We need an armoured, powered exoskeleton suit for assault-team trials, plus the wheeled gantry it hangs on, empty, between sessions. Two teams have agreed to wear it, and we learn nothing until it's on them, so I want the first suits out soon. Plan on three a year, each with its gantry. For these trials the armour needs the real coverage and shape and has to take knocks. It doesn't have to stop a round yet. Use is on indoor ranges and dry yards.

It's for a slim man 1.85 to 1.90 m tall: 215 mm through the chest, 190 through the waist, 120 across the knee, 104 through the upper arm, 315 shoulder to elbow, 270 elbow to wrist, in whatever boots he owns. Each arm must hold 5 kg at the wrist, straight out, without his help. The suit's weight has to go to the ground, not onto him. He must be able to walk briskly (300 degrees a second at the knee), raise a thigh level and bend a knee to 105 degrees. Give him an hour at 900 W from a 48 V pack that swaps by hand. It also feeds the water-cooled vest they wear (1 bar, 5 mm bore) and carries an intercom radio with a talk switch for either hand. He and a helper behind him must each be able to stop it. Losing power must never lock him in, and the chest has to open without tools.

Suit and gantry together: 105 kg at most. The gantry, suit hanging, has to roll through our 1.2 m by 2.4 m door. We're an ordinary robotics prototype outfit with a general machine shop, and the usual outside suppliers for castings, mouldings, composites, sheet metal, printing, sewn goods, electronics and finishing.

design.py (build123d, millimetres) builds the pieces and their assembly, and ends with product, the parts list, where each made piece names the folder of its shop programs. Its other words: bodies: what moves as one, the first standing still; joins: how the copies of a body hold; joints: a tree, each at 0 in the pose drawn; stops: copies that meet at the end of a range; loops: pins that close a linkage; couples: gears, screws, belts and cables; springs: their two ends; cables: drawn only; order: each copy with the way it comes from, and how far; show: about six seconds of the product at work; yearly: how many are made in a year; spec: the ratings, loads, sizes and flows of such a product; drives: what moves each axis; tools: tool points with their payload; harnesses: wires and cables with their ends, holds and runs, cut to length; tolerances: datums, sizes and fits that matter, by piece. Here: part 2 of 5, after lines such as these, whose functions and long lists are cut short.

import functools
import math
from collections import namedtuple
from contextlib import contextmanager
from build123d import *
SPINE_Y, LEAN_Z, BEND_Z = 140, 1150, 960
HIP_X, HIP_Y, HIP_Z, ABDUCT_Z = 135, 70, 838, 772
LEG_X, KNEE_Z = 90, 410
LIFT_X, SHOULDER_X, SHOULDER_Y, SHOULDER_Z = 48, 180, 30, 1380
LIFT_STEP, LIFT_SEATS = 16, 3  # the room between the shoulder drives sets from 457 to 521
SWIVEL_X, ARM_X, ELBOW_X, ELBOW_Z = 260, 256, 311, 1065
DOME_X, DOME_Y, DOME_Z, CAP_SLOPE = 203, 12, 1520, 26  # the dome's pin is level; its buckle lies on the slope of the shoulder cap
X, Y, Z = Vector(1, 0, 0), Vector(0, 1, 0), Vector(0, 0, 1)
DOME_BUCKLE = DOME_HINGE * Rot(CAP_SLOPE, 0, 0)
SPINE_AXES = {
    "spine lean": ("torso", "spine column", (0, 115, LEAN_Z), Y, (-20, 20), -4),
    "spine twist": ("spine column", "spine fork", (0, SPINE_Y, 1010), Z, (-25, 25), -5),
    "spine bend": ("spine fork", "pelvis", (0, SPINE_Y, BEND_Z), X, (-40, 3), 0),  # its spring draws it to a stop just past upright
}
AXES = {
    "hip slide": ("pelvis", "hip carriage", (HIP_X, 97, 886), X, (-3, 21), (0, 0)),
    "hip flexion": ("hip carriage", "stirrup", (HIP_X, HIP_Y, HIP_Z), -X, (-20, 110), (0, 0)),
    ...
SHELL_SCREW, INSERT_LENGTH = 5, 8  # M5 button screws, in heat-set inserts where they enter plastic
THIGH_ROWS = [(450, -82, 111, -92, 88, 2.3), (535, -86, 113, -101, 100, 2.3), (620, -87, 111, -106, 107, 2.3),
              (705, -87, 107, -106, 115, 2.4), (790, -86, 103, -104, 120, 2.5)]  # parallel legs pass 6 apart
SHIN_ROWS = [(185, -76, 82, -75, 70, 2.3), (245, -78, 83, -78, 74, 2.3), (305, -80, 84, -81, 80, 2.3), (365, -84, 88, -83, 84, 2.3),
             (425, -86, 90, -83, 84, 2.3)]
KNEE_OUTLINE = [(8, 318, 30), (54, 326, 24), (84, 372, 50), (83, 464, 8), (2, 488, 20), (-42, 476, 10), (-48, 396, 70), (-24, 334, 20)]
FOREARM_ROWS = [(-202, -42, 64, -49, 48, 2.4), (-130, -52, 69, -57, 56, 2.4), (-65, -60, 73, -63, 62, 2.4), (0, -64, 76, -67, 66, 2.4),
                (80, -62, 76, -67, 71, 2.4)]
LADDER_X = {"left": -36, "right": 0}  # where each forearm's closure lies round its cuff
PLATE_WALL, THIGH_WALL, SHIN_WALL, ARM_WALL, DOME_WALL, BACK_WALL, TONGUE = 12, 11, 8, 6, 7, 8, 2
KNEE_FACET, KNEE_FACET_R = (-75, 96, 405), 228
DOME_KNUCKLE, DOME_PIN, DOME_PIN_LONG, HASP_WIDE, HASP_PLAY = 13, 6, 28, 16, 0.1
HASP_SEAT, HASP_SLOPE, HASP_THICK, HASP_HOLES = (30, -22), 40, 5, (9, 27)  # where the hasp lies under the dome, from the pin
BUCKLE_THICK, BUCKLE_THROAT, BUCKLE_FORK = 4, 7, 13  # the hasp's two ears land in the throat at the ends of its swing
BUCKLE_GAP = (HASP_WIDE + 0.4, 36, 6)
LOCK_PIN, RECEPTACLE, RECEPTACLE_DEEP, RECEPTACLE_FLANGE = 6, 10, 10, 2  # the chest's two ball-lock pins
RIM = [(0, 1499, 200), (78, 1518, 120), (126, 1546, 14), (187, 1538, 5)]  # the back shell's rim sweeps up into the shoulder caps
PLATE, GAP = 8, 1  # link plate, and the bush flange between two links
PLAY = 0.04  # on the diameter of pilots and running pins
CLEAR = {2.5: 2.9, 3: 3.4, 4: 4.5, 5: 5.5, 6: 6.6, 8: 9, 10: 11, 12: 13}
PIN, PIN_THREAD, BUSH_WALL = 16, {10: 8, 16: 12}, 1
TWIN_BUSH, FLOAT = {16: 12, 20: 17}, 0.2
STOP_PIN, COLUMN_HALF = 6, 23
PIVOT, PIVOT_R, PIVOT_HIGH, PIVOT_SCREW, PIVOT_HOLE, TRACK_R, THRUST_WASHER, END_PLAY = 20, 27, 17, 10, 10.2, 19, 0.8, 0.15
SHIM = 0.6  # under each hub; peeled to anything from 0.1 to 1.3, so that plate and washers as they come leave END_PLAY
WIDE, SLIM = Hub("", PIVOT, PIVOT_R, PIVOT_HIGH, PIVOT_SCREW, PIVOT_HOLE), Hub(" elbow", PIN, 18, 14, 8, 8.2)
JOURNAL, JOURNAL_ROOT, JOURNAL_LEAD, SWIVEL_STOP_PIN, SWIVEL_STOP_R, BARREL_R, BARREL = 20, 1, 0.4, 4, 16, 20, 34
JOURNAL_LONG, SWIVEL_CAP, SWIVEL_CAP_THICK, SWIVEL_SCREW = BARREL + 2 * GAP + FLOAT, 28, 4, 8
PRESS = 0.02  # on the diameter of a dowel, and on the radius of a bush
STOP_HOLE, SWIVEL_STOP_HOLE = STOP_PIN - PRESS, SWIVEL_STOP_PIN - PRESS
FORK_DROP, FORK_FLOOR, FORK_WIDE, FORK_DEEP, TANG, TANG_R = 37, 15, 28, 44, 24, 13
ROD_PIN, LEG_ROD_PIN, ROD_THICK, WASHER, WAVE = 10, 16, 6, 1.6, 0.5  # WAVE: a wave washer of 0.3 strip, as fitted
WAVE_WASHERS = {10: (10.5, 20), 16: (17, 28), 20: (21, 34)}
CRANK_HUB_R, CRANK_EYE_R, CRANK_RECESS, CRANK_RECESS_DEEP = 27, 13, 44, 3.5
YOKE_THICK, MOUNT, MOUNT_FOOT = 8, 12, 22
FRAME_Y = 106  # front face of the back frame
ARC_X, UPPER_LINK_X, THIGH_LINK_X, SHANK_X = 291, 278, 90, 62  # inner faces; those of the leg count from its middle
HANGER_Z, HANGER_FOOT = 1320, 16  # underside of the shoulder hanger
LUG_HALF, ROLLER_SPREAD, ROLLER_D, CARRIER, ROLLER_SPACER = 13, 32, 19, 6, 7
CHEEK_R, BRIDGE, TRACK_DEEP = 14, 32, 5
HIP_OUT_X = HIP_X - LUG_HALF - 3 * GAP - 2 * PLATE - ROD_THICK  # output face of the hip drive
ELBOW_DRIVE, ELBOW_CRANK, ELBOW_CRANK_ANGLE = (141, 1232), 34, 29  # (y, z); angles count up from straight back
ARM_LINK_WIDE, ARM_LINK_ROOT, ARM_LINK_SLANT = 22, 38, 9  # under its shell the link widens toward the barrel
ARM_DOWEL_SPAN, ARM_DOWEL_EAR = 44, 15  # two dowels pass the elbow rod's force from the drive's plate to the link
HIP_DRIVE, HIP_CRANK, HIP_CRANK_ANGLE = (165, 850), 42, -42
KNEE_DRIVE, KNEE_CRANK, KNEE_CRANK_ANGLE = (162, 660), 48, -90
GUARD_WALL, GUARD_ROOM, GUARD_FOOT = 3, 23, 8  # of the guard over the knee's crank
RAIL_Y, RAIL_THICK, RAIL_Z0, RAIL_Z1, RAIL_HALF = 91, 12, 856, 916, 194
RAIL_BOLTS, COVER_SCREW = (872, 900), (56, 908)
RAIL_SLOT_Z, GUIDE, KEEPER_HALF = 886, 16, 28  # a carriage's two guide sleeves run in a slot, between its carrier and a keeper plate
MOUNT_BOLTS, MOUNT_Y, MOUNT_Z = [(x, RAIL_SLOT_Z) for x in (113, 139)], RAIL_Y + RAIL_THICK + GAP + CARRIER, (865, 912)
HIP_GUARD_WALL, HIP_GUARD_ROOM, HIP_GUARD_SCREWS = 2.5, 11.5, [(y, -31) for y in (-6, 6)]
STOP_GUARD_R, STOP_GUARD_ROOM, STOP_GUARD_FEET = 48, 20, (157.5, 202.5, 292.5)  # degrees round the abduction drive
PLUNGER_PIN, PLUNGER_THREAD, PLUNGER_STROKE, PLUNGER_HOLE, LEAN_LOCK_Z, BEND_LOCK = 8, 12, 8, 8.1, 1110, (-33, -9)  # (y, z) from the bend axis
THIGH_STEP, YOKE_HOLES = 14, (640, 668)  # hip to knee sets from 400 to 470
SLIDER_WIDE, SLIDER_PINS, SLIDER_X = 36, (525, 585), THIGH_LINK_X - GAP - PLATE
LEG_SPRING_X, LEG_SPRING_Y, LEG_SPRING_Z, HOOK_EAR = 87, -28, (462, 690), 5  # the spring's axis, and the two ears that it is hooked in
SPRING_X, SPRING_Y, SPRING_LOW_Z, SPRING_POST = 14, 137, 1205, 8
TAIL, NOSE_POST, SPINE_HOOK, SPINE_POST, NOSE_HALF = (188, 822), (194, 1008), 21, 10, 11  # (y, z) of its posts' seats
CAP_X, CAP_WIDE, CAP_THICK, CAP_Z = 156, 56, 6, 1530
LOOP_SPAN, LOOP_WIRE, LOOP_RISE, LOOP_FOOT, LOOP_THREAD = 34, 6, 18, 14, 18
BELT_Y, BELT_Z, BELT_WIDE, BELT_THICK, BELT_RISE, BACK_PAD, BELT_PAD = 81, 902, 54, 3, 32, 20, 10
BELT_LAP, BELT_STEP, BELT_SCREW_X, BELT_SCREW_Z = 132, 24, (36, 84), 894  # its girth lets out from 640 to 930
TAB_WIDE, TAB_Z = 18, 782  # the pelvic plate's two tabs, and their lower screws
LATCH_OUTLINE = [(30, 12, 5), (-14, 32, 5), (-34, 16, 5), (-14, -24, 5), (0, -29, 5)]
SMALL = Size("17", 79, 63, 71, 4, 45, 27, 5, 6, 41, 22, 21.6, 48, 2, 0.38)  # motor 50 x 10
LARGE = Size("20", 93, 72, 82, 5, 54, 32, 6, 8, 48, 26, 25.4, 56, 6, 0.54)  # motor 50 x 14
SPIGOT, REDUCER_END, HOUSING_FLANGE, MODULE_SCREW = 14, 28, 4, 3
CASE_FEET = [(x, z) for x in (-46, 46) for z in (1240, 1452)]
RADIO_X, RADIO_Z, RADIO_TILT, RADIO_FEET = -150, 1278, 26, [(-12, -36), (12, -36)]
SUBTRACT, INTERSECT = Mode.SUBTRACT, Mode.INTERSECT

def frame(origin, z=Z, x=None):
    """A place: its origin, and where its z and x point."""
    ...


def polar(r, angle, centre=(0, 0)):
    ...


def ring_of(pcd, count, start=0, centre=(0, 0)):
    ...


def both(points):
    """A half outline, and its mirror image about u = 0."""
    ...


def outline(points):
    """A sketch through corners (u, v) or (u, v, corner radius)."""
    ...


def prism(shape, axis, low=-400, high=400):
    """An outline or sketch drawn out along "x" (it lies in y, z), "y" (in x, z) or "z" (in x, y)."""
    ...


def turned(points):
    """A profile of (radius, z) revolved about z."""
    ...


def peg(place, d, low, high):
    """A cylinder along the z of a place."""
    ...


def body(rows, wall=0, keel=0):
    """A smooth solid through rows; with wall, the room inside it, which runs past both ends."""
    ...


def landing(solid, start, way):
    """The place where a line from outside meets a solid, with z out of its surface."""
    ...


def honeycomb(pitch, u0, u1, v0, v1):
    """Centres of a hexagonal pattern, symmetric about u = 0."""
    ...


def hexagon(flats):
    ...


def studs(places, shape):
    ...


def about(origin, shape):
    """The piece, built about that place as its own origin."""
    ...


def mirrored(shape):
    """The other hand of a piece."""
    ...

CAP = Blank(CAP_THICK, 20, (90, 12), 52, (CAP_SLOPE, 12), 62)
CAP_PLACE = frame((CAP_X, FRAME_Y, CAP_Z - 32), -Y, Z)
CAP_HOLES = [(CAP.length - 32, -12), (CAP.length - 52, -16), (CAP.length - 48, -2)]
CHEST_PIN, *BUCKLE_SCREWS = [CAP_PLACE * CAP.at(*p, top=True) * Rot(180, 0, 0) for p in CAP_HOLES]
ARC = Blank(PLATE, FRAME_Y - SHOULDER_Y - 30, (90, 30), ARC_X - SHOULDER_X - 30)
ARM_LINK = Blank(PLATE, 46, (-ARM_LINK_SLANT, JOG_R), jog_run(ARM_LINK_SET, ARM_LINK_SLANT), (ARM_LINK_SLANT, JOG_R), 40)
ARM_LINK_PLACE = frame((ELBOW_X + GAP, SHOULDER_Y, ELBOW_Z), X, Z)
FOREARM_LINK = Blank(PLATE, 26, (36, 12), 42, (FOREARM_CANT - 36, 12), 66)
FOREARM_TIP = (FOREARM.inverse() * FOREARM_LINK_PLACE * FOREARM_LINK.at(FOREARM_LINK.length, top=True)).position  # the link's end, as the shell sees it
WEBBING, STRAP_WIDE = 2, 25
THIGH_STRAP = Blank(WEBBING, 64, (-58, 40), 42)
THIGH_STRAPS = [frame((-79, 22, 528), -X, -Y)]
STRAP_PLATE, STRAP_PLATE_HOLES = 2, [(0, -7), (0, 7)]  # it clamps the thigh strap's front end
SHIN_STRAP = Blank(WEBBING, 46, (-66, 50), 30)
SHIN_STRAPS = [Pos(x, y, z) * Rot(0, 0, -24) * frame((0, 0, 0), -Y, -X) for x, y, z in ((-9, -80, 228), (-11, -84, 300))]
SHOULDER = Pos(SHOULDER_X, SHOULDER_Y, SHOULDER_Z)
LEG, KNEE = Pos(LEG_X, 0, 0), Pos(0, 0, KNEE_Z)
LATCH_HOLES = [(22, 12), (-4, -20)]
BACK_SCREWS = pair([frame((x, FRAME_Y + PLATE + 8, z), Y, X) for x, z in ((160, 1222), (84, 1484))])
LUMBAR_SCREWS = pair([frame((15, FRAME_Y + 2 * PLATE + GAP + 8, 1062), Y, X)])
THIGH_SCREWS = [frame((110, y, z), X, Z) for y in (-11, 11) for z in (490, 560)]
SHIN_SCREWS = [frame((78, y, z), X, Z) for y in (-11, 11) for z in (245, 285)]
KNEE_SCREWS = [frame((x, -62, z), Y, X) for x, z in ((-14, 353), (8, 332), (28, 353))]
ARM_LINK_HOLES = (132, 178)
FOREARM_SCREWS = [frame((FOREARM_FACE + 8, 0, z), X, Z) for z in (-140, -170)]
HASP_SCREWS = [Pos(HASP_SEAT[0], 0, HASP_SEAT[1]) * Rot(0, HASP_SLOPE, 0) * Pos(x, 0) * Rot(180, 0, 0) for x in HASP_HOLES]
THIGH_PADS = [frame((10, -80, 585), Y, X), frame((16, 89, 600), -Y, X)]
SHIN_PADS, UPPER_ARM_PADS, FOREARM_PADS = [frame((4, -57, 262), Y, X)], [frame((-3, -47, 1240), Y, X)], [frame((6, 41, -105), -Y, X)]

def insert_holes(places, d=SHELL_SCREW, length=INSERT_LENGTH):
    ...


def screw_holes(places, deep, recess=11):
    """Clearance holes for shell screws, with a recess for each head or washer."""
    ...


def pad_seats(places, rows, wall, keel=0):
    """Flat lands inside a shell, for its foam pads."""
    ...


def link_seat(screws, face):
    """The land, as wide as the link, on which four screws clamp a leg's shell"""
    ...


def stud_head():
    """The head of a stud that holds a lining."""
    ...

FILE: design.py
@functools.cache
def make_forearm_shell(hand):
    outer = body(FOREARM_ROWS)
    top, low = (landing(outer, (LADDER_X[hand] * share, -200, z), Y) for share, z in ((1, -110), (0.86, -160)))
    rail = frame((top.position + low.position) / 2, Plane(top).z_dir, (top.position - low.position).cross(Plane(top).z_dir))
    with BuildPart() as part:
        add(outer)
        add(rail * prism(both([(10, -43, 3), (10, 40, 3)]), "z", -5, 2.6))  # the closure's ladder rail
        add([rail * Pos(0, y, 0.8) * prism(both([(5, -4), (5, 4)]), "z", 0, 3) for y in range(-23, 22, 14)], mode=SUBTRACT)
        add([peg(rail * Pos(0, y), 5, 2, 4.2) for y in (-36, 33)])
        add(rail * Pos(-21, -27, -3) * Rot(0, -18, 0) * prism(both([(6, -16, 2), (6, 16, 2)]), "z", -5, 4))  # its catch
        add(body(FOREARM_ROWS, -1.5) & prism([(-26, -198), (-20, -198), (-20, 20), (-26, 20)], "x", 0, 100))  # rib down the outer side
        add(landing(outer, (200, -8, -100), -X) * prism(both([(7, -12, 2), (7, 12, 2)]), "z", -3, 4))  # strap keeper
        add(body(FOREARM_ROWS, ARM_WALL), mode=SUBTRACT)
        add(pad_seats(FOREARM_PADS, FOREARM_ROWS, ARM_WALL))
        # two ears, a rounded flap behind the elbow, and the hollow in front of it
        add(prism([(-90, -4), (-53, -4, 6), (-42, 70, 26), (10, 78, 60), (46, 70, 22), (34, -14, 4), (90, -14), (90, 90), (-90, 90)], "y", 14, 100), mode=SUBTRACT)
        add(prism([(-90, -70), (-52, -44, 30), (-26, -2, 12), (0, -2, 12), (15, -14), (15, 90), (-90, 90)], "x"), mode=SUBTRACT)
        add(prism([(-58, 0), (-26, -74, 60), (31, -101, 36), (60, -71, 30), (68, 0)], "y", -100, -20), mode=SUBTRACT)
        add(prism([(-60, -74), (-41, -64, 14), (-29, -14, 16), (14, -14), (14, 10), (-60, 10)], "x", 40, 90), mode=SUBTRACT)
        add(prism([(20, -4), (44, -4, 5), (49, 90), (20, 90)], "x", -90, -30), mode=SUBTRACT)
        # the wrist: an arch between two points, and shorter behind
        add(prism([(-34, -206), (-14, -184, 25), (40, -180, 25), (60, -206)], "y", -100, 0), mode=SUBTRACT)
        add(prism([(-22, -204), (14, -180, 40), (70, -166), (70, -204)], "x"), mode=SUBTRACT)
        add([peg(place, 14, -8, 0) for place in FOREARM_SCREWS])
        add(screw_holes(FOREARM_SCREWS, 20), mode=SUBTRACT)
    return part.part if hand == "left" else mirrored(part.part)


def strap_plate_outline():
    return both([(7, -15, 4), (7, 15, 4)])


def make_strap_plate():
    with BuildPart() as part:
        with BuildSketch():
            add(outline(strap_plate_outline()))
            add(discs(CLEAR[4], *STRAP_PLATE_HOLES), mode=SUBTRACT)
        extrude(amount=STRAP_PLATE)
    return part.part


def strap_bosses(strap, places, deep):
    return [peg(place * end, 16, -deep, 0) for place in places for end in strap.ends()]


@functools.cache
def make_thigh_shell():
    buckle, plate = (THIGH_STRAPS[0] * end for end in THIGH_STRAP.ends())
    with BuildPart() as part:
        add(body(THIGH_ROWS, keel=22))
        add(body(THIGH_ROWS, THIGH_WALL, 22), mode=SUBTRACT)
        # the top edge falls from the back of the hip to the front and the inside
        add(prism([(-120, 650), (-97, 654), (-58, 732), (56, 764), (130, 760), (130, 800), (-120, 800)], "x"), mode=SUBTRACT)
        add(prism([(22, 800), (20, 720, 60), (-8, 638, 20), (-68, 634), (-125, 612), (-125, 800)], "y", 0, 150), mode=SUBTRACT)
        add(prism([(14, 800), (14, 658), (-26, 642), (-36, 574, 60), (-52, 516, 20), (-75, 504, 20), (-130, 504), (-130, 800)], "y", -150, 14), mode=SUBTRACT)
        add(prism([(6, 800), (6, 655), (36, 674, 60), (56, 696, 60), (75, 732), (75, 800)], "y", -150, -50), mode=SUBTRACT)
        add(prism([(-130, 1), (-50, 1), (-50, 9), (-130, 9)], "z", 440, 520), mode=SUBTRACT)  # the slit that the strap draws shut
        # the lower edge follows the knee plate, and clears knee pivot and calf
        add(prism([(92, 440), (87, 466, 10), (2, 491, 22), (-45, 479, 12), (-49, 440)], "y", -150, -30), mode=SUBTRACT)
        add(prism([(-120, 458), (26, 458, 10), (84, 546, 30), (130, 552), (130, 430), (-120, 430)], "x"), mode=SUBTRACT)
        # a channel for the slide's spring, and a liner that keeps slide and spring off the leg
        add(prism([(80, LEG_SPRING_Y - 10), (98.5, LEG_SPRING_Y - 10, 6), (98.5, -LINK_WIDE / 2), (80, -LINK_WIDE / 2)], "z", 440, LEG_SPRING_Z[1] + 12), mode=SUBTRACT)
        add(prism([(-100, 476), (20, 476, 10), (20, 594, 10), (-100, 594)], "x", 73, 76) & body(THIGH_ROWS, THIGH_WALL / 2, 22))
        add(prism([(22, 450), (22, 528, 10), (70, 592, 15), (130, 560), (130, 450)], "x", 60, 130), mode=SUBTRACT)  # the drive's strut passes here
        add([link_seat(THIGH_SCREWS, THIGH_LINK_X + PLATE), *pad_seats(THIGH_PADS, THIGH_ROWS, THIGH_WALL, 22)])
        add([*screw_holes(THIGH_SCREWS, 20, 16), peg(frame((THIGH_LINK_X + PLATE, 0, SLIDER_PINS[0]), X), 11, 0, 1.5)], mode=SUBTRACT)
        add(buckle * prism([(-10, -18, 6), (40, -18), (40, 18), (-10, 18, 6)], "z", 0, 10), mode=SUBTRACT)  # the buckle lies sunk, clear of the other leg
        add([peg(buckle, 16, -12, 0), plate * prism(strap_plate_outline(), "z", -10, 0)])
        add([*insert_holes([buckle]), *insert_holes([plate * Pos(p) for p in STRAP_PLATE_HOLES], 4, 6)], mode=SUBTRACT)
        add(landing(body(THIGH_ROWS, keel=22), (87, -300, 594), Y) * stud_head())
    return about(KNEE, part.part)


@functools.cache
def make_shin_shell():
    with BuildPart() as part:
        add(body(SHIN_ROWS, keel=22))
        add(body(SHIN_ROWS, SHIN_WALL, 22), mode=SUBTRACT)
        # under the straps the wall is a thin tongue, slit free at the front, which bends open for the foot
        add(body(SHIN_ROWS, TONGUE, 22) & prism([(-30, -100), (-30, 2), (-100, 2), (-100, -100)], "z", 170, 440), mode=SUBTRACT)
        add(prism([(-28, -100), (-28, 0), (-31, 0), (-31, -100)], "z", 170, 440), mode=SUBTRACT)
        add(prism([(-100, 400), (9, 388, 6), (24, 334, 30), (58, 248, 20), (100, 242), (100, 440), (-100, 440)], "x"), mode=SUBTRACT)
        add(prism([(-84, 440), (-58, 330, 14), (-29.5, 324), (-29.5, 364), (40, 364, 10), (58, 302, 10), (100, 302), (100, 440)], "y"), mode=SUBTRACT)
        add(prism([(20, 180), (52, 203, 15), (100, 205), (100, 180)], "x"), mode=SUBTRACT)  # clears the heel yoke
        add([link_seat(SHIN_SCREWS, SHANK_X + PLATE), *pad_seats(SHIN_PADS, SHIN_ROWS, SHIN_WALL, 22)])
        add([peg(place, 16, -20, 0) for place in KNEE_SCREWS])
        add([*screw_holes(SHIN_SCREWS, 22, 16), *screw_holes(KNEE_SCREWS, 22)], mode=SUBTRACT)
        add(strap_bosses(SHIN_STRAP, SHIN_STRAPS, 11))
        add(insert_holes([place * end for place in SHIN_STRAPS for end in SHIN_STRAP.ends()]), mode=SUBTRACT)
    return about(KNEE, part.part)


def knee_body(wall):
    x, y, z = KNEE_FACET
    with BuildPart() as part:
        add(prism(both([(90 + wall, 300 - wall), (90 + wall, 500 + wall)]), "y", -140, -30 + wall))
        for way in (1, -1):
            add(frame((way * x, y, z), Z, Y) * Solid.make_sphere(KNEE_FACET_R - wall), mode=INTERSECT)
    return part.part


@functools.cache
def make_knee_plate():
    """A broad outer and a narrow inner studded facet beside a smooth rib, inside a seam and a smooth border."""
    fields = {1: [(7, 328, 2), (49, 334, 16), (76, 375, 42), (75, 454, 3), (7, 470, 2)], -1: [(-7, 336, 2), (-18, 341, 10), (-40, 398, 60), (-35, 464, 3), (-7, 470, 2)]}
    seams, places = [], []
    for way, corners in fields.items():
        field, (x, y, z) = outline(corners), KNEE_FACET
        centre, inside = Vector(way * x, y, z), field.face().is_inside
        with BuildSketch() as seam:
            add(field)
            offset(amount=1.2)
            add(field, mode=SUBTRACT)
        seams.append(prism(seam.sketch, "y", -140, -30) - knee_body(1))
        for u, v in honeycomb(8, -50, 80, 330, 470):
            if all(inside((*p, 0)) for p in ring_of(7, 6, 30, (u, v))):
                point = Vector(u, y - math.sqrt(KNEE_FACET_R ** 2 - (u - centre.X) ** 2 - (v - z) ** 2), v)
                places.append(frame(point, point - centre, Z.cross(point - centre)))
    with BuildPart() as part:
        add(knee_body(0))
        add(knee_body(-1.5) & prism(both([(6, 310), (6, 468)]), "y"))
        add([*seams, knee_body(10)], mode=SUBTRACT)
        add(prism(KNEE_OUTLINE, "y"), mode=INTERSECT)
        add(prism([(-125, 455), (-90, 492), (-125, 492)], "x"), mode=SUBTRACT)  # top bevel
        add([peg(place, 16, -34, -20) for place in KNEE_SCREWS])
        add(insert_holes([place * Pos(0, 0, -20) for place in KNEE_SCREWS]), mode=SUBTRACT)
        add(studs(places, hexagon(5.5)), clean=False)
    return about(KNEE, part.part)


# ---------------------------------------------------------------- frame
def lobes(*discs):
    """The outline drawn taut round each disc (u, v, radius) and the next."""
    webs = []
    for (u0, v0, r0), (u1, v1, r1) in zip(discs, discs[1:]):
        way = math.degrees(math.atan2(v1 - v0, u1 - u0))
        spread = math.degrees(math.acos((r0 - r1) / math.hypot(u1 - u0, v1 - v0)))
        webs.append(outline([polar(r0, way - spread, (u0, v0)), polar(r1, way - spread, (u1, v1)),
                             polar(r1, way + spread, (u1, v1)), polar(r0, way + spread, (u0, v0))]))
    with BuildSketch() as sketch:
        add(webs)
        for u, v, radius in discs:
            with Locations((u, v)):
                Circle(radius)
    return sketch.sketch


def discs(d, *centres):
    with BuildSketch() as sketch:
        with Locations(*(centres or [(0, 0)])):
            Circle(d / 2)
    return sketch.sketch


def blended(shape, radius):
    """The sketch with its inside corners rounded, as a cutter leaves them."""
    face = shape.face()
    metal_round = lambda corner: sum(face.is_inside((*polar(0.2, angle, (corner.X, corner.Y)), 0)) for angle in range(1, 360, 5))
    with BuildSketch() as sketch:
        add(shape)
        fillet([corner for corner in sketch.vertices() if metal_round(corner) > 38], radius)
    return sketch.sketch


def stop_slot(first, last, centre=(0, 0), radius=TRACK_R, pin=STOP_PIN):
    """The track in which a stop pin travels from one angle to another."""
    play = 0.2
    short = math.degrees(play / radius)
    first, last = min(first, last) + short, max(first, last) - short
    with BuildSketch() as sketch:
        SlotArc(Edge.make_three_point_arc(*[polar(radius, a, centre) for a in (first, (first + last) / 2, last)]), pin + 2 * play)
    return sketch.sketch


def stop_pins(angle, centre=(0, 0)):
    return ring_of(2 * TRACK_R, 2, angle, centre)


def pivot_seat(angle, centre=(0, 0)):
    """The tapped hole of a wide pivot, and the holes of its two stop pins."""
    return [discs(PIVOT_SCREW, centre), discs(STOP_HOLE, *stop_pins(angle, centre))]


def pivot_eye(first, last, centre=(0, 0)):
    """The bush bore of a wide pivot, and both stop tracks; its hub covers them."""
    return [discs(PIVOT_BORE, centre), *[stop_slot(first + half, last + half, centre) for half in (0, 180)]]


def flank_stops(radius, ends, half, spread=90):
    """Two pins in a drive's ring, which its lever meets at the angles ends. half: from the axis to the lever's flank, which faces spread degrees aside."""
    beside = math.copysign(spread - math.degrees(math.acos((half + STOP_PIN / 2) / radius)), ends[1] - ends[0])
    return [polar(radius, ends[0] - beside), polar(radius, ends[1] + beside)]


def flange_bolts(size, port=0, centre=(0, 0)):
    return ring_of(size.pcd, 8, port + 22.5, centre)

def drive_seat(size, port, centre=(0, 0)):
    """Pilot bore and tapped holes for a drive whose sockets point at the angle port."""
    return [discs(size.pilot + 0.3, centre), discs(size.bolt, *flange_bolts(size, port, centre))]


def countersunk(d, deep=PLATE):
    """A hole for an ISO 10642 screw, down from z = 0."""
    top = 1.12 * d
    return turned([(0, 0), (top, 0), (CLEAR[d] / 2, CLEAR[d] / 2 - top), (CLEAR[d] / 2, -deep - 1), (0, -deep - 1)])


def output_bolts(size):
    return ring_of(size.out_pcd, size.out_count)


def output_holes(size, face):
    """Spigot bore and screw holes of a link on a drive's output; face is the side away from the drive."""
    hole = countersunk(size.out_bolt) if size is SMALL else peg(Pos(), CLEAR[size.out_bolt], -PLATE - 1, 0)
    return [peg(face, SPIGOT, -PLATE - 1, 0), *[face * Pos(p) * hole for p in output_bolts(size)]]


def tang(limits):
    """An eye whose two ears land on the floor of a swivel fork at the ends of its range. The fork lies toward -v."""
    with BuildSketch() as sketch:
        for way, limit in zip((-1, 1), limits):
            add(lobes((0, 0, TANG_R), (way * 11, 3 - FORK_FLOOR, 3)), rotation=limit)
    return sketch.sketch


def limits(name):
    return {**SPINE_AXES, **AXES}[name][4]


BUSH_BORE, SWIVEL_BORE, PIVOT_BORE = (d + 2 * BUSH_WALL for d in (PIN, JOURNAL, PIVOT))
HIP, HIP_SWIVEL = Pos(HIP_X, HIP_Y, HIP_Z), Pos(HIP_X - LEG_X, HIP_Y, ABDUCT_Z - FORK_DROP)
SPINE_SWIVEL, ARM_SWIVEL = Pos(0, SPINE_Y, BEND_Z + FORK_DROP), Pos(SWIVEL_X, SHOULDER_Y, HANGER_Z)
# where each drive's sockets point: degrees up from straight back, on the collar up from outward
HIP_PORT, KNEE_PORT, COLLAR_PORT, SHOULDER_PORT, ELBOW_PORT = 100, 10, -67.5, 22.5, 100
KNEE_STOP, LINK_WIDE, ARC_WIDE, RING_STOP_R = -90, 36, 32, 42
KNEE_EYE_R, KNEE_NECK = 35, 47  # the thigh link's eye is broad round its two long stop tracks, and tapers into the link
HIP_STOPS = flank_stops(RING_STOP_R, [HIP_CRANK_ANGLE - a for a in limits("hip flexion")], CRANK_HUB_R,
                        math.degrees(math.acos((CRANK_HUB_R - CRANK_EYE_R) / HIP_CRANK)))
ABDUCTION_STOPS = flank_stops(RING_STOP_R, limits("shoulder abduction"), ARC_WIDE / 2)
FLEXION_STOPS = flank_stops(37, [-90 - a for a in limits("shoulder flexion")], BARREL_R)
ELBOW_STOPS = flank_stops(37, [ELBOW_CRANK_ANGLE - a for a in limits("elbow")], SMALL.hub_r, math.degrees(math.acos((SMALL.hub_r - 10) / ELBOW_CRANK)))
KNEE_EAR = 55  # degrees round the knee drive's ring, to the ear that its lead is tied to
KNEE_TIE = polar(60, KNEE_EAR, KNEE_DRIVE)
GUARD_SCREWS = [polar(r, 231) for r in (58, 80)]  # from the knee drive, down the middle of its strut
STOP_GUARD_SCREWS = [polar(LARGE.pcd / 2, angle) for angle in STOP_GUARD_FEET]
BLOCK_HOLES = [(SHOULDER_Y + y, HANGER_Z - GAP - BARREL / 2 + z) for y in (-15, 15) for z in (-9, 9)]
ARM_DOWELS = ring_of(ARM_DOWEL_SPAN, 2, 0, (SHOULDER_Y, HANGER_Z - GAP - BARREL / 2))
CAP_BOLTS = [(CAP_X + x, CAP_Z - 32) for x in (-14, 14)]
LOOP_AT = CAP.bends[1][0] - 34
BACK_STRAP = (106, 1218)
RADIO = frame((RADIO_X, FRAME_Y, RADIO_Z), -Y, X) * Rot(0, 0, RADIO_TILT)
RADIO_HOLES = [tuple((RADIO * Pos(p)).position)[::2] for p in RADIO_FEET]


def make_back_frame():
    """The plate behind the wearer's shoulder blades"""
    twice = lambda points: [(way * x, z - LEAN_Z) for x, z in points for way in (1, -1)]
    edge = [(10, LEAN_LOCK_Z - 12, 10), (PIVOT_R, LEAN_Z - 14, 24), (32, 1180, 20), (70, 1204, 20), (172, 1208, 10), (172, 1240, 10), (152, 1276, 12),
            (96, 1306, 20), (108, 1360, 20), (108, 1402, 20), (88, 1448, 20), (128, 1484, 20), (186, 1484, 8), (186, 1512, 8), (104, 1512, 20), (52, 1480, 40)]
    window = [(62, 1230, 6), (116, 1230, 8), (112, 1266, 8), (56, 1296, 8), (54, 1336, 8), (16, 1336, 8), (16, 1262, 8), (62, 1262, 8)]
    with BuildPart() as part:
        with BuildSketch():
            with Locations((0, -LEAN_Z)):
                add(outline(both(edge)))
                add([outline([(way * x, z, r) for x, z, r in window]) for way in (1, -1)], mode=SUBTRACT)
                add(outline(both([(24, 1410, 8), (24, 1456, 8)])), mode=SUBTRACT)
            lifts = twice([(LIFT_X + LIFT_STEP * k, SHOULDER_Z) for k in range(LIFT_SEATS)])
            add([hole for pivot in ((0, 0), *lifts) for hole in pivot_seat(90, pivot)], mode=SUBTRACT)
            add(discs(PLUNGER_HOLE, (0, LEAN_LOCK_Z - LEAN_Z)), mode=SUBTRACT)
            add(discs(8, *twice([*CAP_BOLTS, (SPRING_X, SPRING_LOW_Z)])), mode=SUBTRACT)
            add(discs(CLEAR[5], *[(x, z - LEAN_Z) for x, z in CASE_FEET]), mode=SUBTRACT)
            add(discs(SHELL_SCREW, *[(p.position.X, p.position.Z - LEAN_Z) for p in BACK_SCREWS]), mode=SUBTRACT)
            add([discs(4, *[(x, z - LEAN_Z) for x, z in RADIO_HOLES]), discs(SHELL_SCREW, *twice([BACK_STRAP]))], mode=SUBTRACT)
        extrude(amount=PLATE)
    return part.part


def fitting_outline(wider=0, longer=0):
    half, tip = CAP_WIDE / 2 + wider, CAP.length + longer
    return outline([(-13, -half, 4), (tip - 16, -half, 10), (tip - 8, -6, 8), (CAP.bends[1][0] + 10 + longer, half), (-13, half, 4)])


def shoulder_fitting_flat():
    with BuildSketch() as flat:
        add(fitting_outline())
        add(discs(CLEAR[8], *[(0, CAP_X - x) for x, _ in CAP_BOLTS]), mode=SUBTRACT)
        add(discs(CLEAR[LOOP_WIRE], (LOOP_AT, -LOOP_SPAN / 2), (LOOP_AT, LOOP_SPAN / 2)), mode=SUBTRACT)
        add([discs(d, hole) for d, hole in zip((LOCK_PIN + 0.1, SHELL_SCREW, SHELL_SCREW), CAP_HOLES)], mode=SUBTRACT)
    return flat.sketch


def make_shoulder_fitting():
    """Reaches from the back frame over the shoulder, and carries loop, chest shell and dome."""
    return CAP.folded(shoulder_fitting_flat())


def make_lifting_loop():
    half = LOOP_SPAN / 2
    with BuildPart() as part:
        with BuildLine(Plane.XZ):
            Line((-half, -LOOP_FOOT), (-half, LOOP_RISE))
            ThreePointArc((-half, LOOP_RISE), (0, LOOP_RISE + half), (half, LOOP_RISE))
            Line((half, LOOP_RISE), (half, -LOOP_FOOT))
        with BuildSketch(Plane((-half, 0, -LOOP_FOOT))):
            Circle(LOOP_WIRE / 2)
        sweep()
    return part.part


def make_shoulder_cap():
    """Covers the fitting, and carries the back shell's rim forward over the shoulder to a point on the chest."""
    rear, half = FRAME_Y + PLATE - 0.5, CAP_WIDE / 2 + 0.3
    slope = lambda along, up, *corner: (*tuple((CHEST_PIN * Pos(along, 0, up)).position)[1:], *corner)
    side = [(rear, 1513), (rear, 1548), (44, 1548, 70), slope(30, 11, 120), slope(62, 5), slope(62, 0.4), (32, CAP_Z + 0.6), (65, CAP_Z + 0.6), (74, 1513)]
    plan = [(66, rear), (66, rear - 5), (123, rear - 9, 38), (124, 20, 60), (140, -34, 10), (168, -50, 6), (186, -18, 20), (186, rear)]
    with BuildPart() as part:
        add(prism(side, "x", 0, 200))
        add(prism(plan, "z", 1400, 1600), mode=INTERSECT)
        add(prism([(0, 1400), (0, RIM[0][1]), *RIM[1:], (RIM[-1][0], 1400)], "y"), mode=INTERSECT)
        for start, end in zip(plan[3:6], plan[4:7]):  # bevels round the point
            ends = [Vector(x, y, CHEST_PIN.position.Z + (y - CHEST_PIN.position.Y) * math.tan(math.radians(CAP_SLOPE))) for x, y, _ in (start, end)]
            add(frame(ends[0], Plane(CHEST_PIN).z_dir, ends[1] - ends[0]) * prism([(-8, -1), (12, 15), (-8, 15)], "x", -60, 90), mode=SUBTRACT)
        add(CAP_PLACE * CAP.folded(fitting_outline(0.3, 3.5)), mode=SUBTRACT)
        add(prism([(60, 1500), (FRAME_Y + 0.4, 1500), (FRAME_Y + 0.4, CAP_Z - 10), (FRAME_Y - 14, CAP_Z + 3), (60, CAP_Z + 3)], "x", CAP_X - half, CAP_X + half), mode=SUBTRACT)
        add(DOME_BUCKLE * prism(buckle_plan(0.5), "z", -2, 30), mode=SUBTRACT)
        add([peg(CAP_PLACE * CAP.at(LOOP_AT, way * LOOP_SPAN / 2), 13, -20, 1) for way in (1, -1)], mode=SUBTRACT)
    return about(SHOULDER, part.part)


BUCKLE_HOLES = [(DOME_BUCKLE.inverse() * place * Pos(0, 0, CAP_THICK)).position for place in (CHEST_PIN, *BUCKLE_SCREWS)]


def buckle_plan(grow=0):
    end, half = DOME_KNUCKLE / 2 + grow, 18 + grow
    return [(end, -half), (-42, -half, 8), (-59 - grow, 6, 8), (-48, half, 8), (end, half)]


def buckle_fork(wide=DOME_PIN_LONG, high=DOME_KNUCKLE, corner=3):
    """The fork seen from its end, level with the pin."""
    return Rot(-CAP_SLOPE, 0, 0) * (Plane.YZ * outline(both([(wide / 2, -high / 2, corner), (wide / 2, high / 2, corner)])))


def make_dome_buckle():
    """A plate on the shoulder fitting, with a fork for the dome's hasp. Origin on the pin."""
    seat, r = BUCKLE_HOLES[0].Z, DOME_KNUCKLE / 2
    with BuildPart() as part:
        add(prism(buckle_plan(), "z", seat, seat + BUCKLE_THICK))
        split(bisect_by=Plane.YZ.offset(-BUCKLE_FORK), keep=Keep.BOTTOM)
        extrude(Pos(r, 0) * buckle_fork(), r + BUCKLE_FORK, dir=-X)
        extrude(Pos(r, 0) * buckle_fork(*BUCKLE_GAP), r + BUCKLE_THROAT, dir=-X, mode=SUBTRACT)
        add(Rot(-CAP_SLOPE, 0, 0) * peg(frame((0, 0, 0), Y), DOME_PIN - PRESS, -20, 20), mode=SUBTRACT)
        add([peg(Pos(p), d, -1, 10) for p, d in zip(BUCKLE_HOLES, (CLEAR[LOCK_PIN], CLEAR[SHELL_SCREW], CLEAR[SHELL_SCREW]))], mode=SUBTRACT)
    return part.part


def hasp_side():
    along = lambda u, v, *corner: (*polar(v, 90 - HASP_SLOPE, polar(u, -HASP_SLOPE, HASP_SEAT)), *corner)
    (low, high), end = limits("dome"), HASP_HOLES[1] + 7
    flat = lambda limit, v: polar(v, 90 - limit, polar(BUCKLE_THROAT, 180 - limit))
    with BuildSketch() as sketch:
        add(outline([(0, 0), polar(6.4, 180 - high), flat(high, 3.5), flat(high, 6), along(-25, 0, 8), along(end, 0, 1),
                     along(end, -HASP_THICK, 1), along(-26, -HASP_THICK, 10), flat(low, -6), flat(low, -3.5), polar(6.4, 180 - low)]))
        Circle(DOME_KNUCKLE / 2)
    return sketch.sketch


def make_dome_hasp():
    """Reaches from the buckle's pin in under the dome's top edge."""
    with BuildPart() as part:
        add(prism(hasp_side(), "y", -HASP_WIDE / 2, HASP_WIDE / 2))
        add([peg(frame((0, 0, 0), Y), DOME_PIN + HASP_PLAY, -20, 20), *[peg(place, CLEAR[4], -1, HASP_THICK + 1) for place in HASP_SCREWS]], mode=SUBTRACT)
    return part.part


def make_latch_plate():
    with BuildPart() as part:
        add(prism(LATCH_OUTLINE, "z", 0, 4))
        chamfer(part.edges().group_by(Axis.Z)[-1], 1.5)
        add([peg(Pos(p), 9, 0, 7) for p in LATCH_HOLES])
        add([peg(Pos(p), CLEAR[4], 0, 7) for p in LATCH_HOLES], mode=SUBTRACT)
    return part.part


def make_latch_bar():
    span = math.dist(*LATCH_HOLES)
    with BuildPart() as part:
        with BuildSketch():
            add(discs(10, (0, 0), (span, 0)))
            Rectangle(span, 5, align=(Align.MIN, Align.CENTER))
            add(discs(CLEAR[4], (0, 0), (span, 0)), mode=SUBTRACT)
        extrude(amount=2)
    return part.part


def make_collar_link():
    """Lifts the shoulder; its tail takes the balance spring"""
    reach, tail = SHOULDER_X - LIFT_X, SPRING_X - LIFT_X
    with BuildPart() as part:
        with BuildSketch():
            add(lobes((tail, 0, 10), (0, 0, PIVOT_R), (reach - 30, 0, 22)))
            add(discs(2 * LARGE.ring_r, (reach, 0)))
            add(drive_seat(LARGE, COLLAR_PORT, (reach, 0)), mode=SUBTRACT)
            add([discs(SPRING_POST, (tail, 0)), discs(STOP_HOLE, *[(reach + x, z) for x, z in ABDUCTION_STOPS])], mode=SUBTRACT)
            add([*pivot_eye(*[90 - a for a in limits("shoulder lift")]), discs(4, *[(reach + x, z) for x, z in STOP_GUARD_SCREWS])], mode=SUBTRACT)
        extrude(amount=PLATE)
    return part.part


def guard_holes(places):
    """For the sunk M4 screws of a guard; places are on the link."""
    return [cut for place in places for cut in (peg(place, CLEAR[4], 0, GUARD_FOOT), peg(place, 8.5, GUARD_FOOT, 40))]


def make_stop_guard():
    """Stands on the collar link, between the wearer's shoulder blade and the stops that the arc closes on"""
    top = STOP_GUARD_ROOM + GUARD_WALL
    with BuildPart() as part:
        with BuildSketch(Plane.XY.offset(STOP_GUARD_ROOM)):
            Circle(STOP_GUARD_R)
            add(outline([(-60, -24), (-6, -24, 10), (12, -60), (-60, -60)]), mode=SUBTRACT)  # clears the radio
            fillet(vertices().filter_by(lambda corner: corner.Y < -1 and math.hypot(corner.X, corner.Y) > STOP_GUARD_R - 1), 4)
        extrude(amount=GUARD_WALL)
        chamfer(part.edges().group_by(Axis.Z)[-1], 1)
        add([peg(Pos(p), 13, 0, top) for p in STOP_GUARD_SCREWS])
        add(guard_holes(map(Pos, STOP_GUARD_SCREWS)), mode=SUBTRACT)
    return part.part


def make_thrust_pad(hub=WIDE):
    """Lies round a bush's flange, and on the stop pins of a wide pivot, and takes a link's tipping moment"""
    with BuildPart() as part:
        with BuildSketch():
            Circle(hub.radius)
            add(discs(hub.d + 7.6), mode=SUBTRACT)
            if hub is WIDE:
                add(discs(STOP_PIN + 0.2, *stop_pins(0)), mode=SUBTRACT)
        extrude(amount=GAP)
    return part.part


def make_thrust_washer(hub=WIDE):
    """Lies round the wave washer, between a link and the flange of its hub"""
    with BuildPart() as part:
        with BuildSketch():
            Circle(hub.radius)
            Circle(WAVE_WASHERS[hub.d][1] / 2 + 0.2, mode=SUBTRACT)
        extrude(amount=THRUST_WASHER)
    return part.part


def hub_profile(hub):
    """(radius, z) round a pivot hub, from the face that its shim lies on."""
    grip, bore, sink, r = GAP + PLATE + THRUST_WASHER + END_PLAY, hub.hole / 2, 1.12 * hub.screw, hub.d / 2
    return [(bore, SHIM), (r - 0.4, SHIM), (r, SHIM + 0.4), (r, grip), (hub.radius, grip), (hub.radius, grip + 3), (sink + 2, hub.high),
            (sink, hub.high), (bore, hub.high - sink + bore)]


def make_pivot_hub(hub=WIDE):
    """The journal and outer cheek of a pivot"""
    return turned(hub_profile(hub))


def shoulder_arc_flat():
    stops = [(u, way * v) for u, v in FLEXION_STOPS for way in (1, -1)]  # it serves either arm
    with BuildSketch() as flat:
        add([lobes((0, 0, ARC_WIDE / 2), (ARC.length, 0, ARC_WIDE / 2)), discs(11, *stops)])
        add([discs(2 * SMALL.ring_r), discs(2 * LARGE.hub_r, (ARC.length, 0))])
        add([*drive_seat(SMALL, SHOULDER_PORT), discs(STOP_HOLE, *stops)], mode=SUBTRACT)
    return flat.sketch


def make_shoulder_arc():
    """From the abduction drive behind the shoulder round to the flexion drive beside it"""
    with BuildPart() as part:
        add(ARC.folded(shoulder_arc_flat()))
        add(output_holes(LARGE, ARC.at(ARC.length, top=True)), mode=SUBTRACT)
    return part.part


def journal():
    """A swivel's journal, down from the face that the barrel turns on, with the tapped hole for its cap."""
    r, tip, hole = JOURNAL / 2, -JOURNAL_LONG, SWIVEL_SCREW / 2
    return turned([(0, 1), (r + 2, 1), (r + 2, 0), (r, 0, JOURNAL_ROOT), (r, tip + JOURNAL_LEAD), (r - JOURNAL_LEAD, tip),
                   (hole, tip), (hole, tip + 17), (0, tip + 17)])


def swivel_stops(place):
    return [place * Pos(p) * Rot(180, 0, 0) for p in ring_of(2 * SWIVEL_STOP_R, 2, 90)]


def swivel_stop_holes(place):
    return [peg(stop, SWIVEL_STOP_HOLE, -10, 0) for stop in swivel_stops(place)]


def swivel_bores(place, joint, angle=90):
    """Bush bore and both stop tracks of a barrel that lies toward -z of the face it turns on. angle: where the stop pins stand."""
    track = stop_slot(*[angle - a for a in limits(joint)], radius=SWIVEL_STOP_R, pin=SWIVEL_STOP_PIN)
    return [peg(place, SWIVEL_BORE, -GAP - BARREL, 0), *[place * Rot(0, 0, half) * prism(track, "z", -TRACK_DEEP, 0) for half in (0, 180)]]


def make_swivel_cap():
    """Keeps a barrel on its journal"""
    return prism(discs(SWIVEL_CAP) - discs(CLEAR[SWIVEL_SCREW]), "z", 0, SWIVEL_CAP_THICK)


def hanger_side():
    drop = SHOULDER_Z - HANGER_Z
    with BuildSketch() as sketch:
        add(discs(2 * SMALL.hub_r, (0, drop)))
        Rectangle(2 * BARREL_R, drop, align=(Align.CENTER, Align.MIN))
        fillet(vertices().filter_by_position(Axis.Y, 1, drop - 1), 12)
    return sketch.sketch


def make_shoulder_hanger():
    """From the flexion drive's output to the arm's swivel"""
    face = ARC_X + PLATE + GAP
    foot = [(SHOULDER_Y + y, z) for y, z in both([(BARREL_R, HANGER_Z), (BARREL_R, HANGER_Z + HANGER_FOOT)])]
    with BuildPart() as part:
        with BuildSketch(Plane.YZ.offset(face)), Locations((SHOULDER_Y, HANGER_Z)):
            add(hanger_side())
        extrude(amount=PLATE)
        add([prism(foot, "x", SWIVEL_X - 16, face), ARM_SWIVEL * journal()])
        add(output_holes(SMALL, frame((face + PLATE, SHOULDER_Y, SHOULDER_Z), X, Z)), mode=SUBTRACT)
        add(swivel_stop_holes(ARM_SWIVEL), mode=SUBTRACT)
    return about(ARM_SWIVEL, part.part)


def make_arm_barrel():
    half = UPPER_LINK_X - SWIVEL_X
    with BuildPart() as part:
        add(ARM_SWIVEL * prism([(-half, -22, 14), (half, -22), (half, 22), (-half, 22, 14)], "z", -GAP - BARREL, -GAP))
        add(swivel_bores(ARM_SWIVEL, "shoulder rotation"), mode=SUBTRACT)
        add([peg(frame((UPPER_LINK_X, y, z), X), 5, -13, 0) for y, z in BLOCK_HOLES], mode=SUBTRACT)
    return about(ARM_SWIVEL, part.part)


def make_elbow_drive_plate():
    """From the arm's barrel to the ring of the drive behind the arm. Origin on the drive's axis, x back, y up"""
    holes, dowels = ([(y - ELBOW_DRIVE[0], z - ELBOW_DRIVE[1]) for y, z in places] for places in (BLOCK_HOLES, ARM_DOWELS))
    (front, low), (rear, top) = holes[0], holes[-1]
    with BuildPart() as part:
        with BuildSketch():
            add(outline([(front - 8, low - 8, 4), (front - 8, top + 8, 4), (rear + 10, top + 8, 10), polar(26, 55), polar(22, 235), (rear - 12, low - 8, 10)]))
            add([discs(2 * SMALL.ring_r), discs(12, *ELBOW_STOPS), discs(ARM_DOWEL_EAR, *dowels)])
            add([*drive_seat(SMALL, ELBOW_PORT), discs(STOP_HOLE, *ELBOW_STOPS, *dowels), discs(CLEAR[5], *holes)], mode=SUBTRACT)
        extrude(amount=PLATE)
    return part.part


def upper_arm_link_flat():
    top, half, root = ARM_LINK.length, ARM_LINK_WIDE / 2, ARM_LINK_ROOT / 2
    top_z = (ARM_LINK_PLACE * ARM_LINK.at(top)).position.Z
    dowels = [(top + z - top_z, y - SHOULDER_Y) for y, z in ARM_DOWELS]
    taper = [(half, ARM_LINK_HOLES[0], 100), (root, top - 46), (root, top - 36, 8)]
    edge = both([(half, 0), *taper, (23, top - 32, 3), (23, top, 3)])
    with BuildSketch() as flat:
        add([outline([(x, y, *corner) for y, x, *corner in edge]), discs(2 * SLIM.radius), discs(ARM_DOWEL_EAR, *dowels)])
        add([discs(BUSH_BORE), discs(STOP_HOLE, *dowels), discs(SHELL_SCREW, *[(x, 0) for x in ARM_LINK_HOLES])], mode=SUBTRACT)
    return flat.sketch


def make_upper_arm_link():
    """A slim strap that follows the outside of the arm down into the forearm's cuff."""
    with BuildPart() as part:
        add(ARM_LINK.folded(upper_arm_link_flat()))
        add([ARM_LINK_PLACE.inverse() * frame((UPPER_LINK_X + 2 * PLATE, *p), X) * countersunk(5) for p in BLOCK_HOLES], mode=SUBTRACT)
    return part.part


def forearm_link_flat():
    crank = polar(ELBOW_CRANK, 90 + ELBOW_CRANK_ANGLE)
    with BuildSketch() as flat:
        add([lobes((0, 0, 12), (FOREARM_LINK.length - 12, 0, 12)), lobes((0, 0, SLIM.radius), (*crank, 10))])
        add([discs(SLIM.screw), discs(PIN_THREAD[ROD_PIN], crank)], mode=SUBTRACT)
        add(discs(SHELL_SCREW, *[(FOREARM_LINK.length + FOREARM_TIP.Z - p.position.Z, 0) for p in FOREARM_SCREWS]), mode=SUBTRACT)
    return flat.sketch


def make_forearm_link():
    return FOREARM_LINK.folded(forearm_link_flat())


def make_crank(size, throw):
    with BuildPart() as part:
        with BuildSketch():
            add(lobes((0, 0, size.hub_r), (throw, 0, 10)))
            add(discs(PIN_THREAD[ROD_PIN], (throw, 0)), mode=SUBTRACT)
        extrude(amount=PLATE)
        add(output_holes(size, Pos(0, 0, PLATE)), mode=SUBTRACT)
    return part.part


def make_leg_crank(throw):
    """The heads of its screws lie in a recess, under the rod"""
    with BuildPart() as part:
        with BuildSketch():
            add(lobes((0, 0, CRANK_HUB_R), (throw, 0, CRANK_EYE_R)))
            add(discs(PIN_THREAD[LEG_ROD_PIN], (throw, 0)), mode=SUBTRACT)
        extrude(amount=PLATE)
        add([peg(Pos(), CRANK_RECESS, PLATE - CRANK_RECESS_DEEP, PLATE), *output_holes(LARGE, Pos(0, 0, PLATE))], mode=SUBTRACT)
    return part.part


def make_rod(length, wide, pin):
    """The coupling rod of a parallel crank"""
    with BuildPart() as part:
        with BuildSketch():
            add(discs(WAVE_WASHERS[pin][1], (0, 0), (length, 0)))
            Rectangle(length, wide, align=(Align.MIN, Align.CENTER))
            fillet(vertices().filter_by(lambda corner: abs(corner.Y) > 1), 10)
            add(discs(pin + 2 * BUSH_WALL, (0, 0), (length, 0)), mode=SUBTRACT)
        extrude(amount=ROD_THICK)
    return part.part


def make_spine_column():
    """From the lean pivot on the back frame down to the twist barrel, whose nose takes the spring"""
    face, foot = FRAME_Y + PLATE + GAP, BEND_Z + FORK_DROP + GAP
    with BuildPart() as part:
        with BuildSketch(Plane.XZ.offset(-face - PLATE)):
            add(outline(both([(COLUMN_HALF, foot), (COLUMN_HALF, LEAN_Z)])))
            add(lobes((0, LEAN_Z - 50, COLUMN_HALF - 1), (0, LEAN_Z, PIVOT_R)))
            fillet(vertices().filter_by_position(Axis.Y, foot + 1, LEAN_Z - 20), 30)
            add(pivot_eye(*[90 + a for a in limits("spine lean")], (0, LEAN_Z)), mode=SUBTRACT)
            add(discs(SHELL_SCREW, *[(place.position.X, place.position.Z) for place in LUMBAR_SCREWS]), mode=SUBTRACT)
            add(discs(PLUNGER_THREAD, (0, LEAN_LOCK_Z)), mode=SUBTRACT)
        extrude(amount=PLATE)
        add(prism(both([(COLUMN_HALF, foot), (COLUMN_HALF, foot + BARREL)]), "y", face, SPINE_Y + BARREL_R))
        add(prism(both([(NOSE_HALF, foot), (NOSE_HALF, foot + 22)]), "y", SPINE_Y, NOSE_POST[0]))
        add(peg(frame((0, *NOSE_POST), -Y), SPINE_POST, 0, 18), mode=SUBTRACT)
        add(swivel_bores(SPINE_SWIVEL * Rot(180, 0, 0), "spine twist", 0), mode=SUBTRACT)
    return about(SPINE_SWIVEL, part.part)


FORK_LOCK = (BEND_LOCK[0], -BEND_LOCK[1])
FORK_GAP = (-TANG / 2 - GAP - FLOAT, TANG / 2 + GAP)


def fork_side(lock):
    half = FORK_WIDE / 2
    with BuildSketch() as sketch:
        add(outline(both([(half - 2, -FORK_DROP), (half, -FORK_FLOOR - 4), (half, 0)])))
        add(lobes((0, 0, half), (*FORK_LOCK, 12)) if lock else discs(FORK_WIDE))
    return blended(sketch.sketch, 8.5) if lock else sketch.sketch


def make_swivel_fork(lock=False):
    """A clevis on a tang, with a swivel's journal below it. The spine's stands upside down, and has an ear for the lock."""
    face = Pos(0, 0, -FORK_DROP)
    with BuildPart() as part:
        add([prism(fork_side(lock), "y", -FORK_DEEP / 2, FORK_DEEP / 2), face * journal()])
        add(prism(both([(50, -FORK_FLOOR), (50, 30)]), "y", *FORK_GAP), mode=SUBTRACT)
        add([peg(frame((0, 0, 0), Y), PIN_THREAD[PIN], 0, FORK_DEEP), peg(frame((0, 0, 0), -Y), PIN + PLAY, 0, FORK_DEEP)], mode=SUBTRACT)
        add(swivel_stop_holes(face), mode=SUBTRACT)
        if lock:
            add(prism(discs(PLUNGER_THREAD, FORK_LOCK), "y", 0, FORK_DEEP), mode=SUBTRACT)
    return part.part


def make_spine_lug():
    """The fork's floor stands on one of its two lands at each end of the bend. Its nose takes the lock, its tail the spring"""
    rear, (y, z), (forward, back) = RAIL_Y + RAIL_THICK, TAIL, limits("spine bend")
    land = lambda angle, u: polar(u, -angle, polar(FORK_FLOOR, 90 - angle, (SPINE_Y, BEND_Z)))
    nose = SPINE_Y + BEND_LOCK[0] - 10
    side = [(rear, RAIL_Z0 + 4), (rear + 22, RAIL_Z0 + 4, 6.5), (y - 22, z - 12, 8), (y, z - 12), (y, z + 12), (SPINE_Y + 15, RAIL_Z1 - 16, 30),
            land(back, 14), land(back, 1), land(forward, -1), (*land(forward, -18), 6.5),
            (nose, BEND_Z, 8), (nose, BEND_Z - 20, 8), (rear, RAIL_Z1 + 2)]
    with BuildPart() as part:
        add(prism(side, "x", -TANG / 2, TANG / 2))
        add(Pos(0, SPINE_Y, BEND_Z) * prism(discs(BUSH_BORE) + discs(PLUNGER_HOLE, BEND_LOCK), "x"), mode=SUBTRACT)
        add([*[peg(frame((0, rear, bolt), Y), 8, 0, 19) for bolt in RAIL_BOLTS], peg(frame((0, y, z), -Y), SPINE_POST, 0, 18)], mode=SUBTRACT)
    return about(Pos(0, SPINE_Y, BEND_Z), part.part)


def make_pelvic_rail():
    """The bar behind the belt. Origin at the middle of its lower rear edge, z forward."""
    twice = lambda x, *heights: [(way * x, z - RAIL_Z0) for way in (1, -1) for z in heights]
    with BuildPart() as part:
        with BuildSketch():
            add(outline(both([(RAIL_HALF, 0, 4), (RAIL_HALF, RAIL_Z1 - RAIL_Z0, 12)])))
            inner, outer = (x + end for (x, _), end in zip(MOUNT_BOLTS, limits("hip slide")))
            with Locations(*twice((inner + outer) / 2, RAIL_SLOT_Z)):
                SlotOverall(outer - inner + GUIDE, GUIDE + 0.3, mode=SUBTRACT)
            add(discs(5, *[p for x in BELT_SCREW_X for p in twice(x, BELT_SCREW_Z)], *twice(*COVER_SCREW)), mode=SUBTRACT)
        extrude(amount=RAIL_THICK)
        add([Pos(0, z - RAIL_Z0, RAIL_THICK) * countersunk(8, RAIL_THICK) for z in RAIL_BOLTS], mode=SUBTRACT)
    return part.part


MOUNT_PLACE = frame((HIP_OUT_X - GAP, *HIP_DRIVE), X, Y)
LUG_FROM = HIP_X - LUG_HALF - MOUNT_PLACE.position.X


def on_mount(y, z, *corner):
    return y - HIP_DRIVE[0], z - HIP_DRIVE[1], *corner

def make_hip_mount():
    """The drive's ring, a foot and the hip's lug in one piece, so that the rod's force closes in it and its two bolts take only the hip's torque.

    Origin on the drive's axis, x back, y up, z outward.
    """
    (low, high), back, eye = MOUNT_Z, MOUNT_Y + MOUNT_FOOT, on_mount(HIP_Y, HIP_Z)
    through = lambda *points: outline([on_mount(*p) for p in points])
    with BuildSketch() as side:
        add(through((MOUNT_Y, low - 20), (135, 815), (190, 888), (back + 10, high, 10), (MOUNT_Y, high)))
        Circle(LARGE.ring_r)
    with BuildPart() as part:
        with BuildSketch():
            add(blended(side.sketch, 10))
            add([*drive_seat(LARGE, HIP_PORT), discs(STOP_HOLE, *HIP_STOPS)], mode=SUBTRACT)
        extrude(amount=-MOUNT)
        add(peg(Pos(), 2 * LARGE.ring_r + 2, -MOUNT, -PLATE), mode=SUBTRACT)
        add(prism(through((MOUNT_Y, low), (back, low), (back, high), (MOUNT_Y, high)), "z", 0, LUG_FROM))
        with BuildSketch(Plane.XY.offset(LUG_FROM)):
            add(through((HIP_Y, HIP_Z - LUG_HALF), (back, HIP_Z - 7, 14), (back, high), (MOUNT_Y, high), (MOUNT_Y, HIP_Z + LUG_HALF, 6.5),
                        (HIP_Y, HIP_Z + LUG_HALF)))
            add(discs(2 * LUG_HALF, eye))
            add(discs(BUSH_BORE, eye), mode=SUBTRACT)
        extrude(amount=2 * LUG_HALF)
        add([peg(MOUNT_PLACE.inverse() * frame((x, MOUNT_Y, z), Y), CLEAR[8], 0, MOUNT_FOOT) for x, z in MOUNT_BOLTS], mode=SUBTRACT)
    return part.part


def make_roller_carrier():
    """Behind the rail, which bears on its two rollers when the suit stands. Origin at the rail's lower edge."""
    rollers, inner = [(way * ROLLER_SPREAD, -ROLLER_D / 2) for way in (1, -1)], -LUG_HALF - LUG_FROM - MOUNT
    with BuildPart() as part:
        with BuildSketch():
            add(outline([(25, 2, 3), (25, -16, 6), (38.5, -16, 6), (38.5, 20, 10), (20, 58, 6), (inner, 58, 3), (inner, 8, 6), (-38.5, -2, 6), (-38.5, -16, 6),
                         (-25, -16, 6), (-25, 2, 3)]))
            add([discs(6, *rollers), discs(CLEAR[8], *[(x - HIP_X, z - RAIL_Z0) for x, z in MOUNT_BOLTS])], mode=SUBTRACT)
        extrude(amount=CARRIER)
    return part.part


KEEPER_X = sum(x for x, _ in MOUNT_BOLTS) / 2


def make_keeper(thick, hole):
    """The plate that closes a hip's carriage in front of the rail, and the liner on each face of the rail"""
    with BuildPart() as part:
        with BuildSketch():
            RectangleRounded(2 * KEEPER_HALF, 2 * KEEPER_HALF, 6)
            add(discs(hole, *[(x - KEEPER_X, 0) for x, _ in MOUNT_BOLTS]), mode=SUBTRACT)
        extrude(amount=thick)
    return part.part


def make_belt_spacer():
    """Holds the belt off the rail, clear of the carriages. The pelvic plate's tabs lie in its two grooves"""
    half, low, high = BELT_SCREW_X[1] + 8, BELT_Z - BELT_WIDE / 2, RAIL_Z1
    with BuildPart() as part:
        add(prism(both([(half, low, 4), (half, high, 4)]), "y", BELT_Y, RAIL_Y))
        for way in (1, -1):
            add(Pos(way * BELT_SCREW_X[0], 0) * prism(both([(TAB_WIDE / 2 + 1, low), (TAB_WIDE / 2 + 1, high)]), "y", BELT_Y, BELT_Y + WEBBING), mode=SUBTRACT)
            add(prism(discs(6, *[(way * x, BELT_SCREW_Z) for x in BELT_SCREW_X]), "y"), mode=SUBTRACT)
    return about(Pos(0, RAIL_Y, BELT_SCREW_Z), part.part)


def hip_guard_outline(wall):
    corners = [(0, 0, CHEEK_R + wall), (*polar(HIP_CRANK, HIP_CRANK_ANGLE), 15 + wall), (6 - CHEEK_R, -37, 6 + wall)]
    return lobes(*corners, corners[0]) + outline([corner[:2] for corner in corners])


def make_hip_guard():
    """Swings with the stirrup and shuts its crank and the rod's eye off from the wearer; it is open only behind, for the rod"""
    face, pin, (back, forward) = -LUG_HALF - GAP - PLATE, polar(HIP_CRANK, HIP_CRANK_ANGLE), limits("hip flexion")
    slope = math.degrees(math.atan2(HIP_DRIVE[1] - HIP_Z, HIP_DRIVE[0] - HIP_Y))
    low, high = polar(12, slope + back - 90, pin), polar(9, slope + forward + 90, pin)
    with BuildPart() as part:
        add(prism(hip_guard_outline(HIP_GUARD_WALL), "x", face - HIP_GUARD_ROOM - HIP_GUARD_WALL, face))
        fillet(part.edges().group_by(Axis.X)[0], 2)
        add(prism(hip_guard_outline(0) - lobes(*[(*p, 6.5) for p in HIP_GUARD_SCREWS]), "x", face - HIP_GUARD_ROOM, face), mode=SUBTRACT)
        add(prism([low, polar(70, slope + back, low), polar(90, 50, pin), polar(70, slope + forward, high), high], "x", face - HIP_GUARD_ROOM, face), mode=SUBTRACT)
        add(Rot(back, 0, 0) * prism([(16, -2, 3), (70, -2), (70, 30), (9, 30)], "x"), mode=SUBTRACT)  # passes under the roller
        add(guard_holes(frame((face, *p), -X) for p in HIP_GUARD_SCREWS), mode=SUBTRACT)
    return part.part


def stirrup_side(crank=False):
    pin, low = polar(HIP_CRANK, HIP_CRANK_ANGLE), ABDUCT_Z - HIP_Z - TANG_R - 1
    with BuildSketch() as sketch:
        add(outline(both([(TANG / 2, low), (TANG / 2, -BRIDGE, 6.5), (CHEEK_R, -20), (CHEEK_R, 0)])))
        Circle(CHEEK_R)
        if crank:
            add([lobes((0, 0, CHEEK_R), (*pin, CRANK_EYE_R)), lobes((0, pin[1], CRANK_EYE_R), (*pin, CRANK_EYE_R)) & outline([(0, 0), (60, 0), (60, low), (0, low)])])
    return blended(sketch.sketch, 6.5) if crank else sketch.sketch


def stirrup_front():
    half, drop, top = LUG_HALF + GAP + PLATE, HIP_Z - ABDUCT_Z, CHEEK_R + 1
    with BuildSketch() as sketch:
        add(outline([(TANG_R - 4, -drop), (TANG_R - 4, -BRIDGE - 2, 5.5), (half, 2 - BRIDGE, 9), (half, top), (-half, top), (-half, -BRIDGE - 10),
                     (4 - TANG_R, -BRIDGE - 10, 5.5), (4 - TANG_R, -drop)]))
        with Locations((0, -drop)):
            add(tang(limits("hip abduction")))
        add(outline([(-LUG_HALF - GAP, top), (-LUG_HALF - GAP, -23, 5.5), (LUG_HALF + GAP + FLOAT, -23, 5.5), (LUG_HALF + GAP + FLOAT, top)]), mode=SUBTRACT)
    return blended(sketch.sketch, 6)


@functools.cache
def make_stirrup():
    """Swings on the hip lug. The inner cheek is the driven crank, the tang below carries the abduction pivot."""
    half, crank = LUG_HALF + GAP + PLATE, polar(HIP_CRANK, HIP_CRANK_ANGLE)
    with BuildPart() as part:
        add([prism(stirrup_side(), "x", -half, half), prism(stirrup_side(crank=True), "x", -half, PLATE - half)])
        add(prism(stirrup_front(), "y"), mode=INTERSECT)
        add(peg(frame((0, 0, ABDUCT_Z - HIP_Z), Y), BUSH_BORE, -TANG, TANG), mode=SUBTRACT)
        add([peg(frame((0, 0, 0), -X), PIN_THREAD[PIN], 0, half), peg(frame((0, 0, 0), X), PIN + PLAY, 0, half),
             peg(frame((0, *crank), -X), PIN_THREAD[LEG_ROD_PIN], 0, half)], mode=SUBTRACT)
        add([peg(frame((-half, *p), X), 4, 0, 11) for p in HIP_GUARD_SCREWS], mode=SUBTRACT)
    return part.part


OIL_HOLE = frame((0, -BARREL_R, -GAP - BARREL / 2), -Y)  # it opens between the two bushes; a screw shuts it


def yoke_plan():
    x, y, _ = HIP_SWIVEL.position
    inner, front = SLIDER_X - YOKE_THICK, y - BARREL_R
    with BuildSketch() as sketch:
        add(outline([(inner, -14), (SLIDER_X, -14), (SLIDER_X, front + YOKE_THICK, 22 + YOKE_THICK), (x, front + YOKE_THICK), (x, front), (inner, front, 22)]))
        add(discs(2 * BARREL_R, (x, y)))
    return blended(sketch.sketch, 9)


def yoke_side():
    _, y, top = HIP_SWIVEL.position - Z * GAP
    low, rear = YOKE_HOLES[0] - 12, y + BARREL_R + 1
    return outline([(-13, low, 12), (13, low, 12), (13, top - BARREL - 22, 30), (y - 30, top - BARREL, 20), (rear, top - BARREL), (rear, top), (y - 34, top, 35),
                    (-13, top - BARREL - 8, 50)])
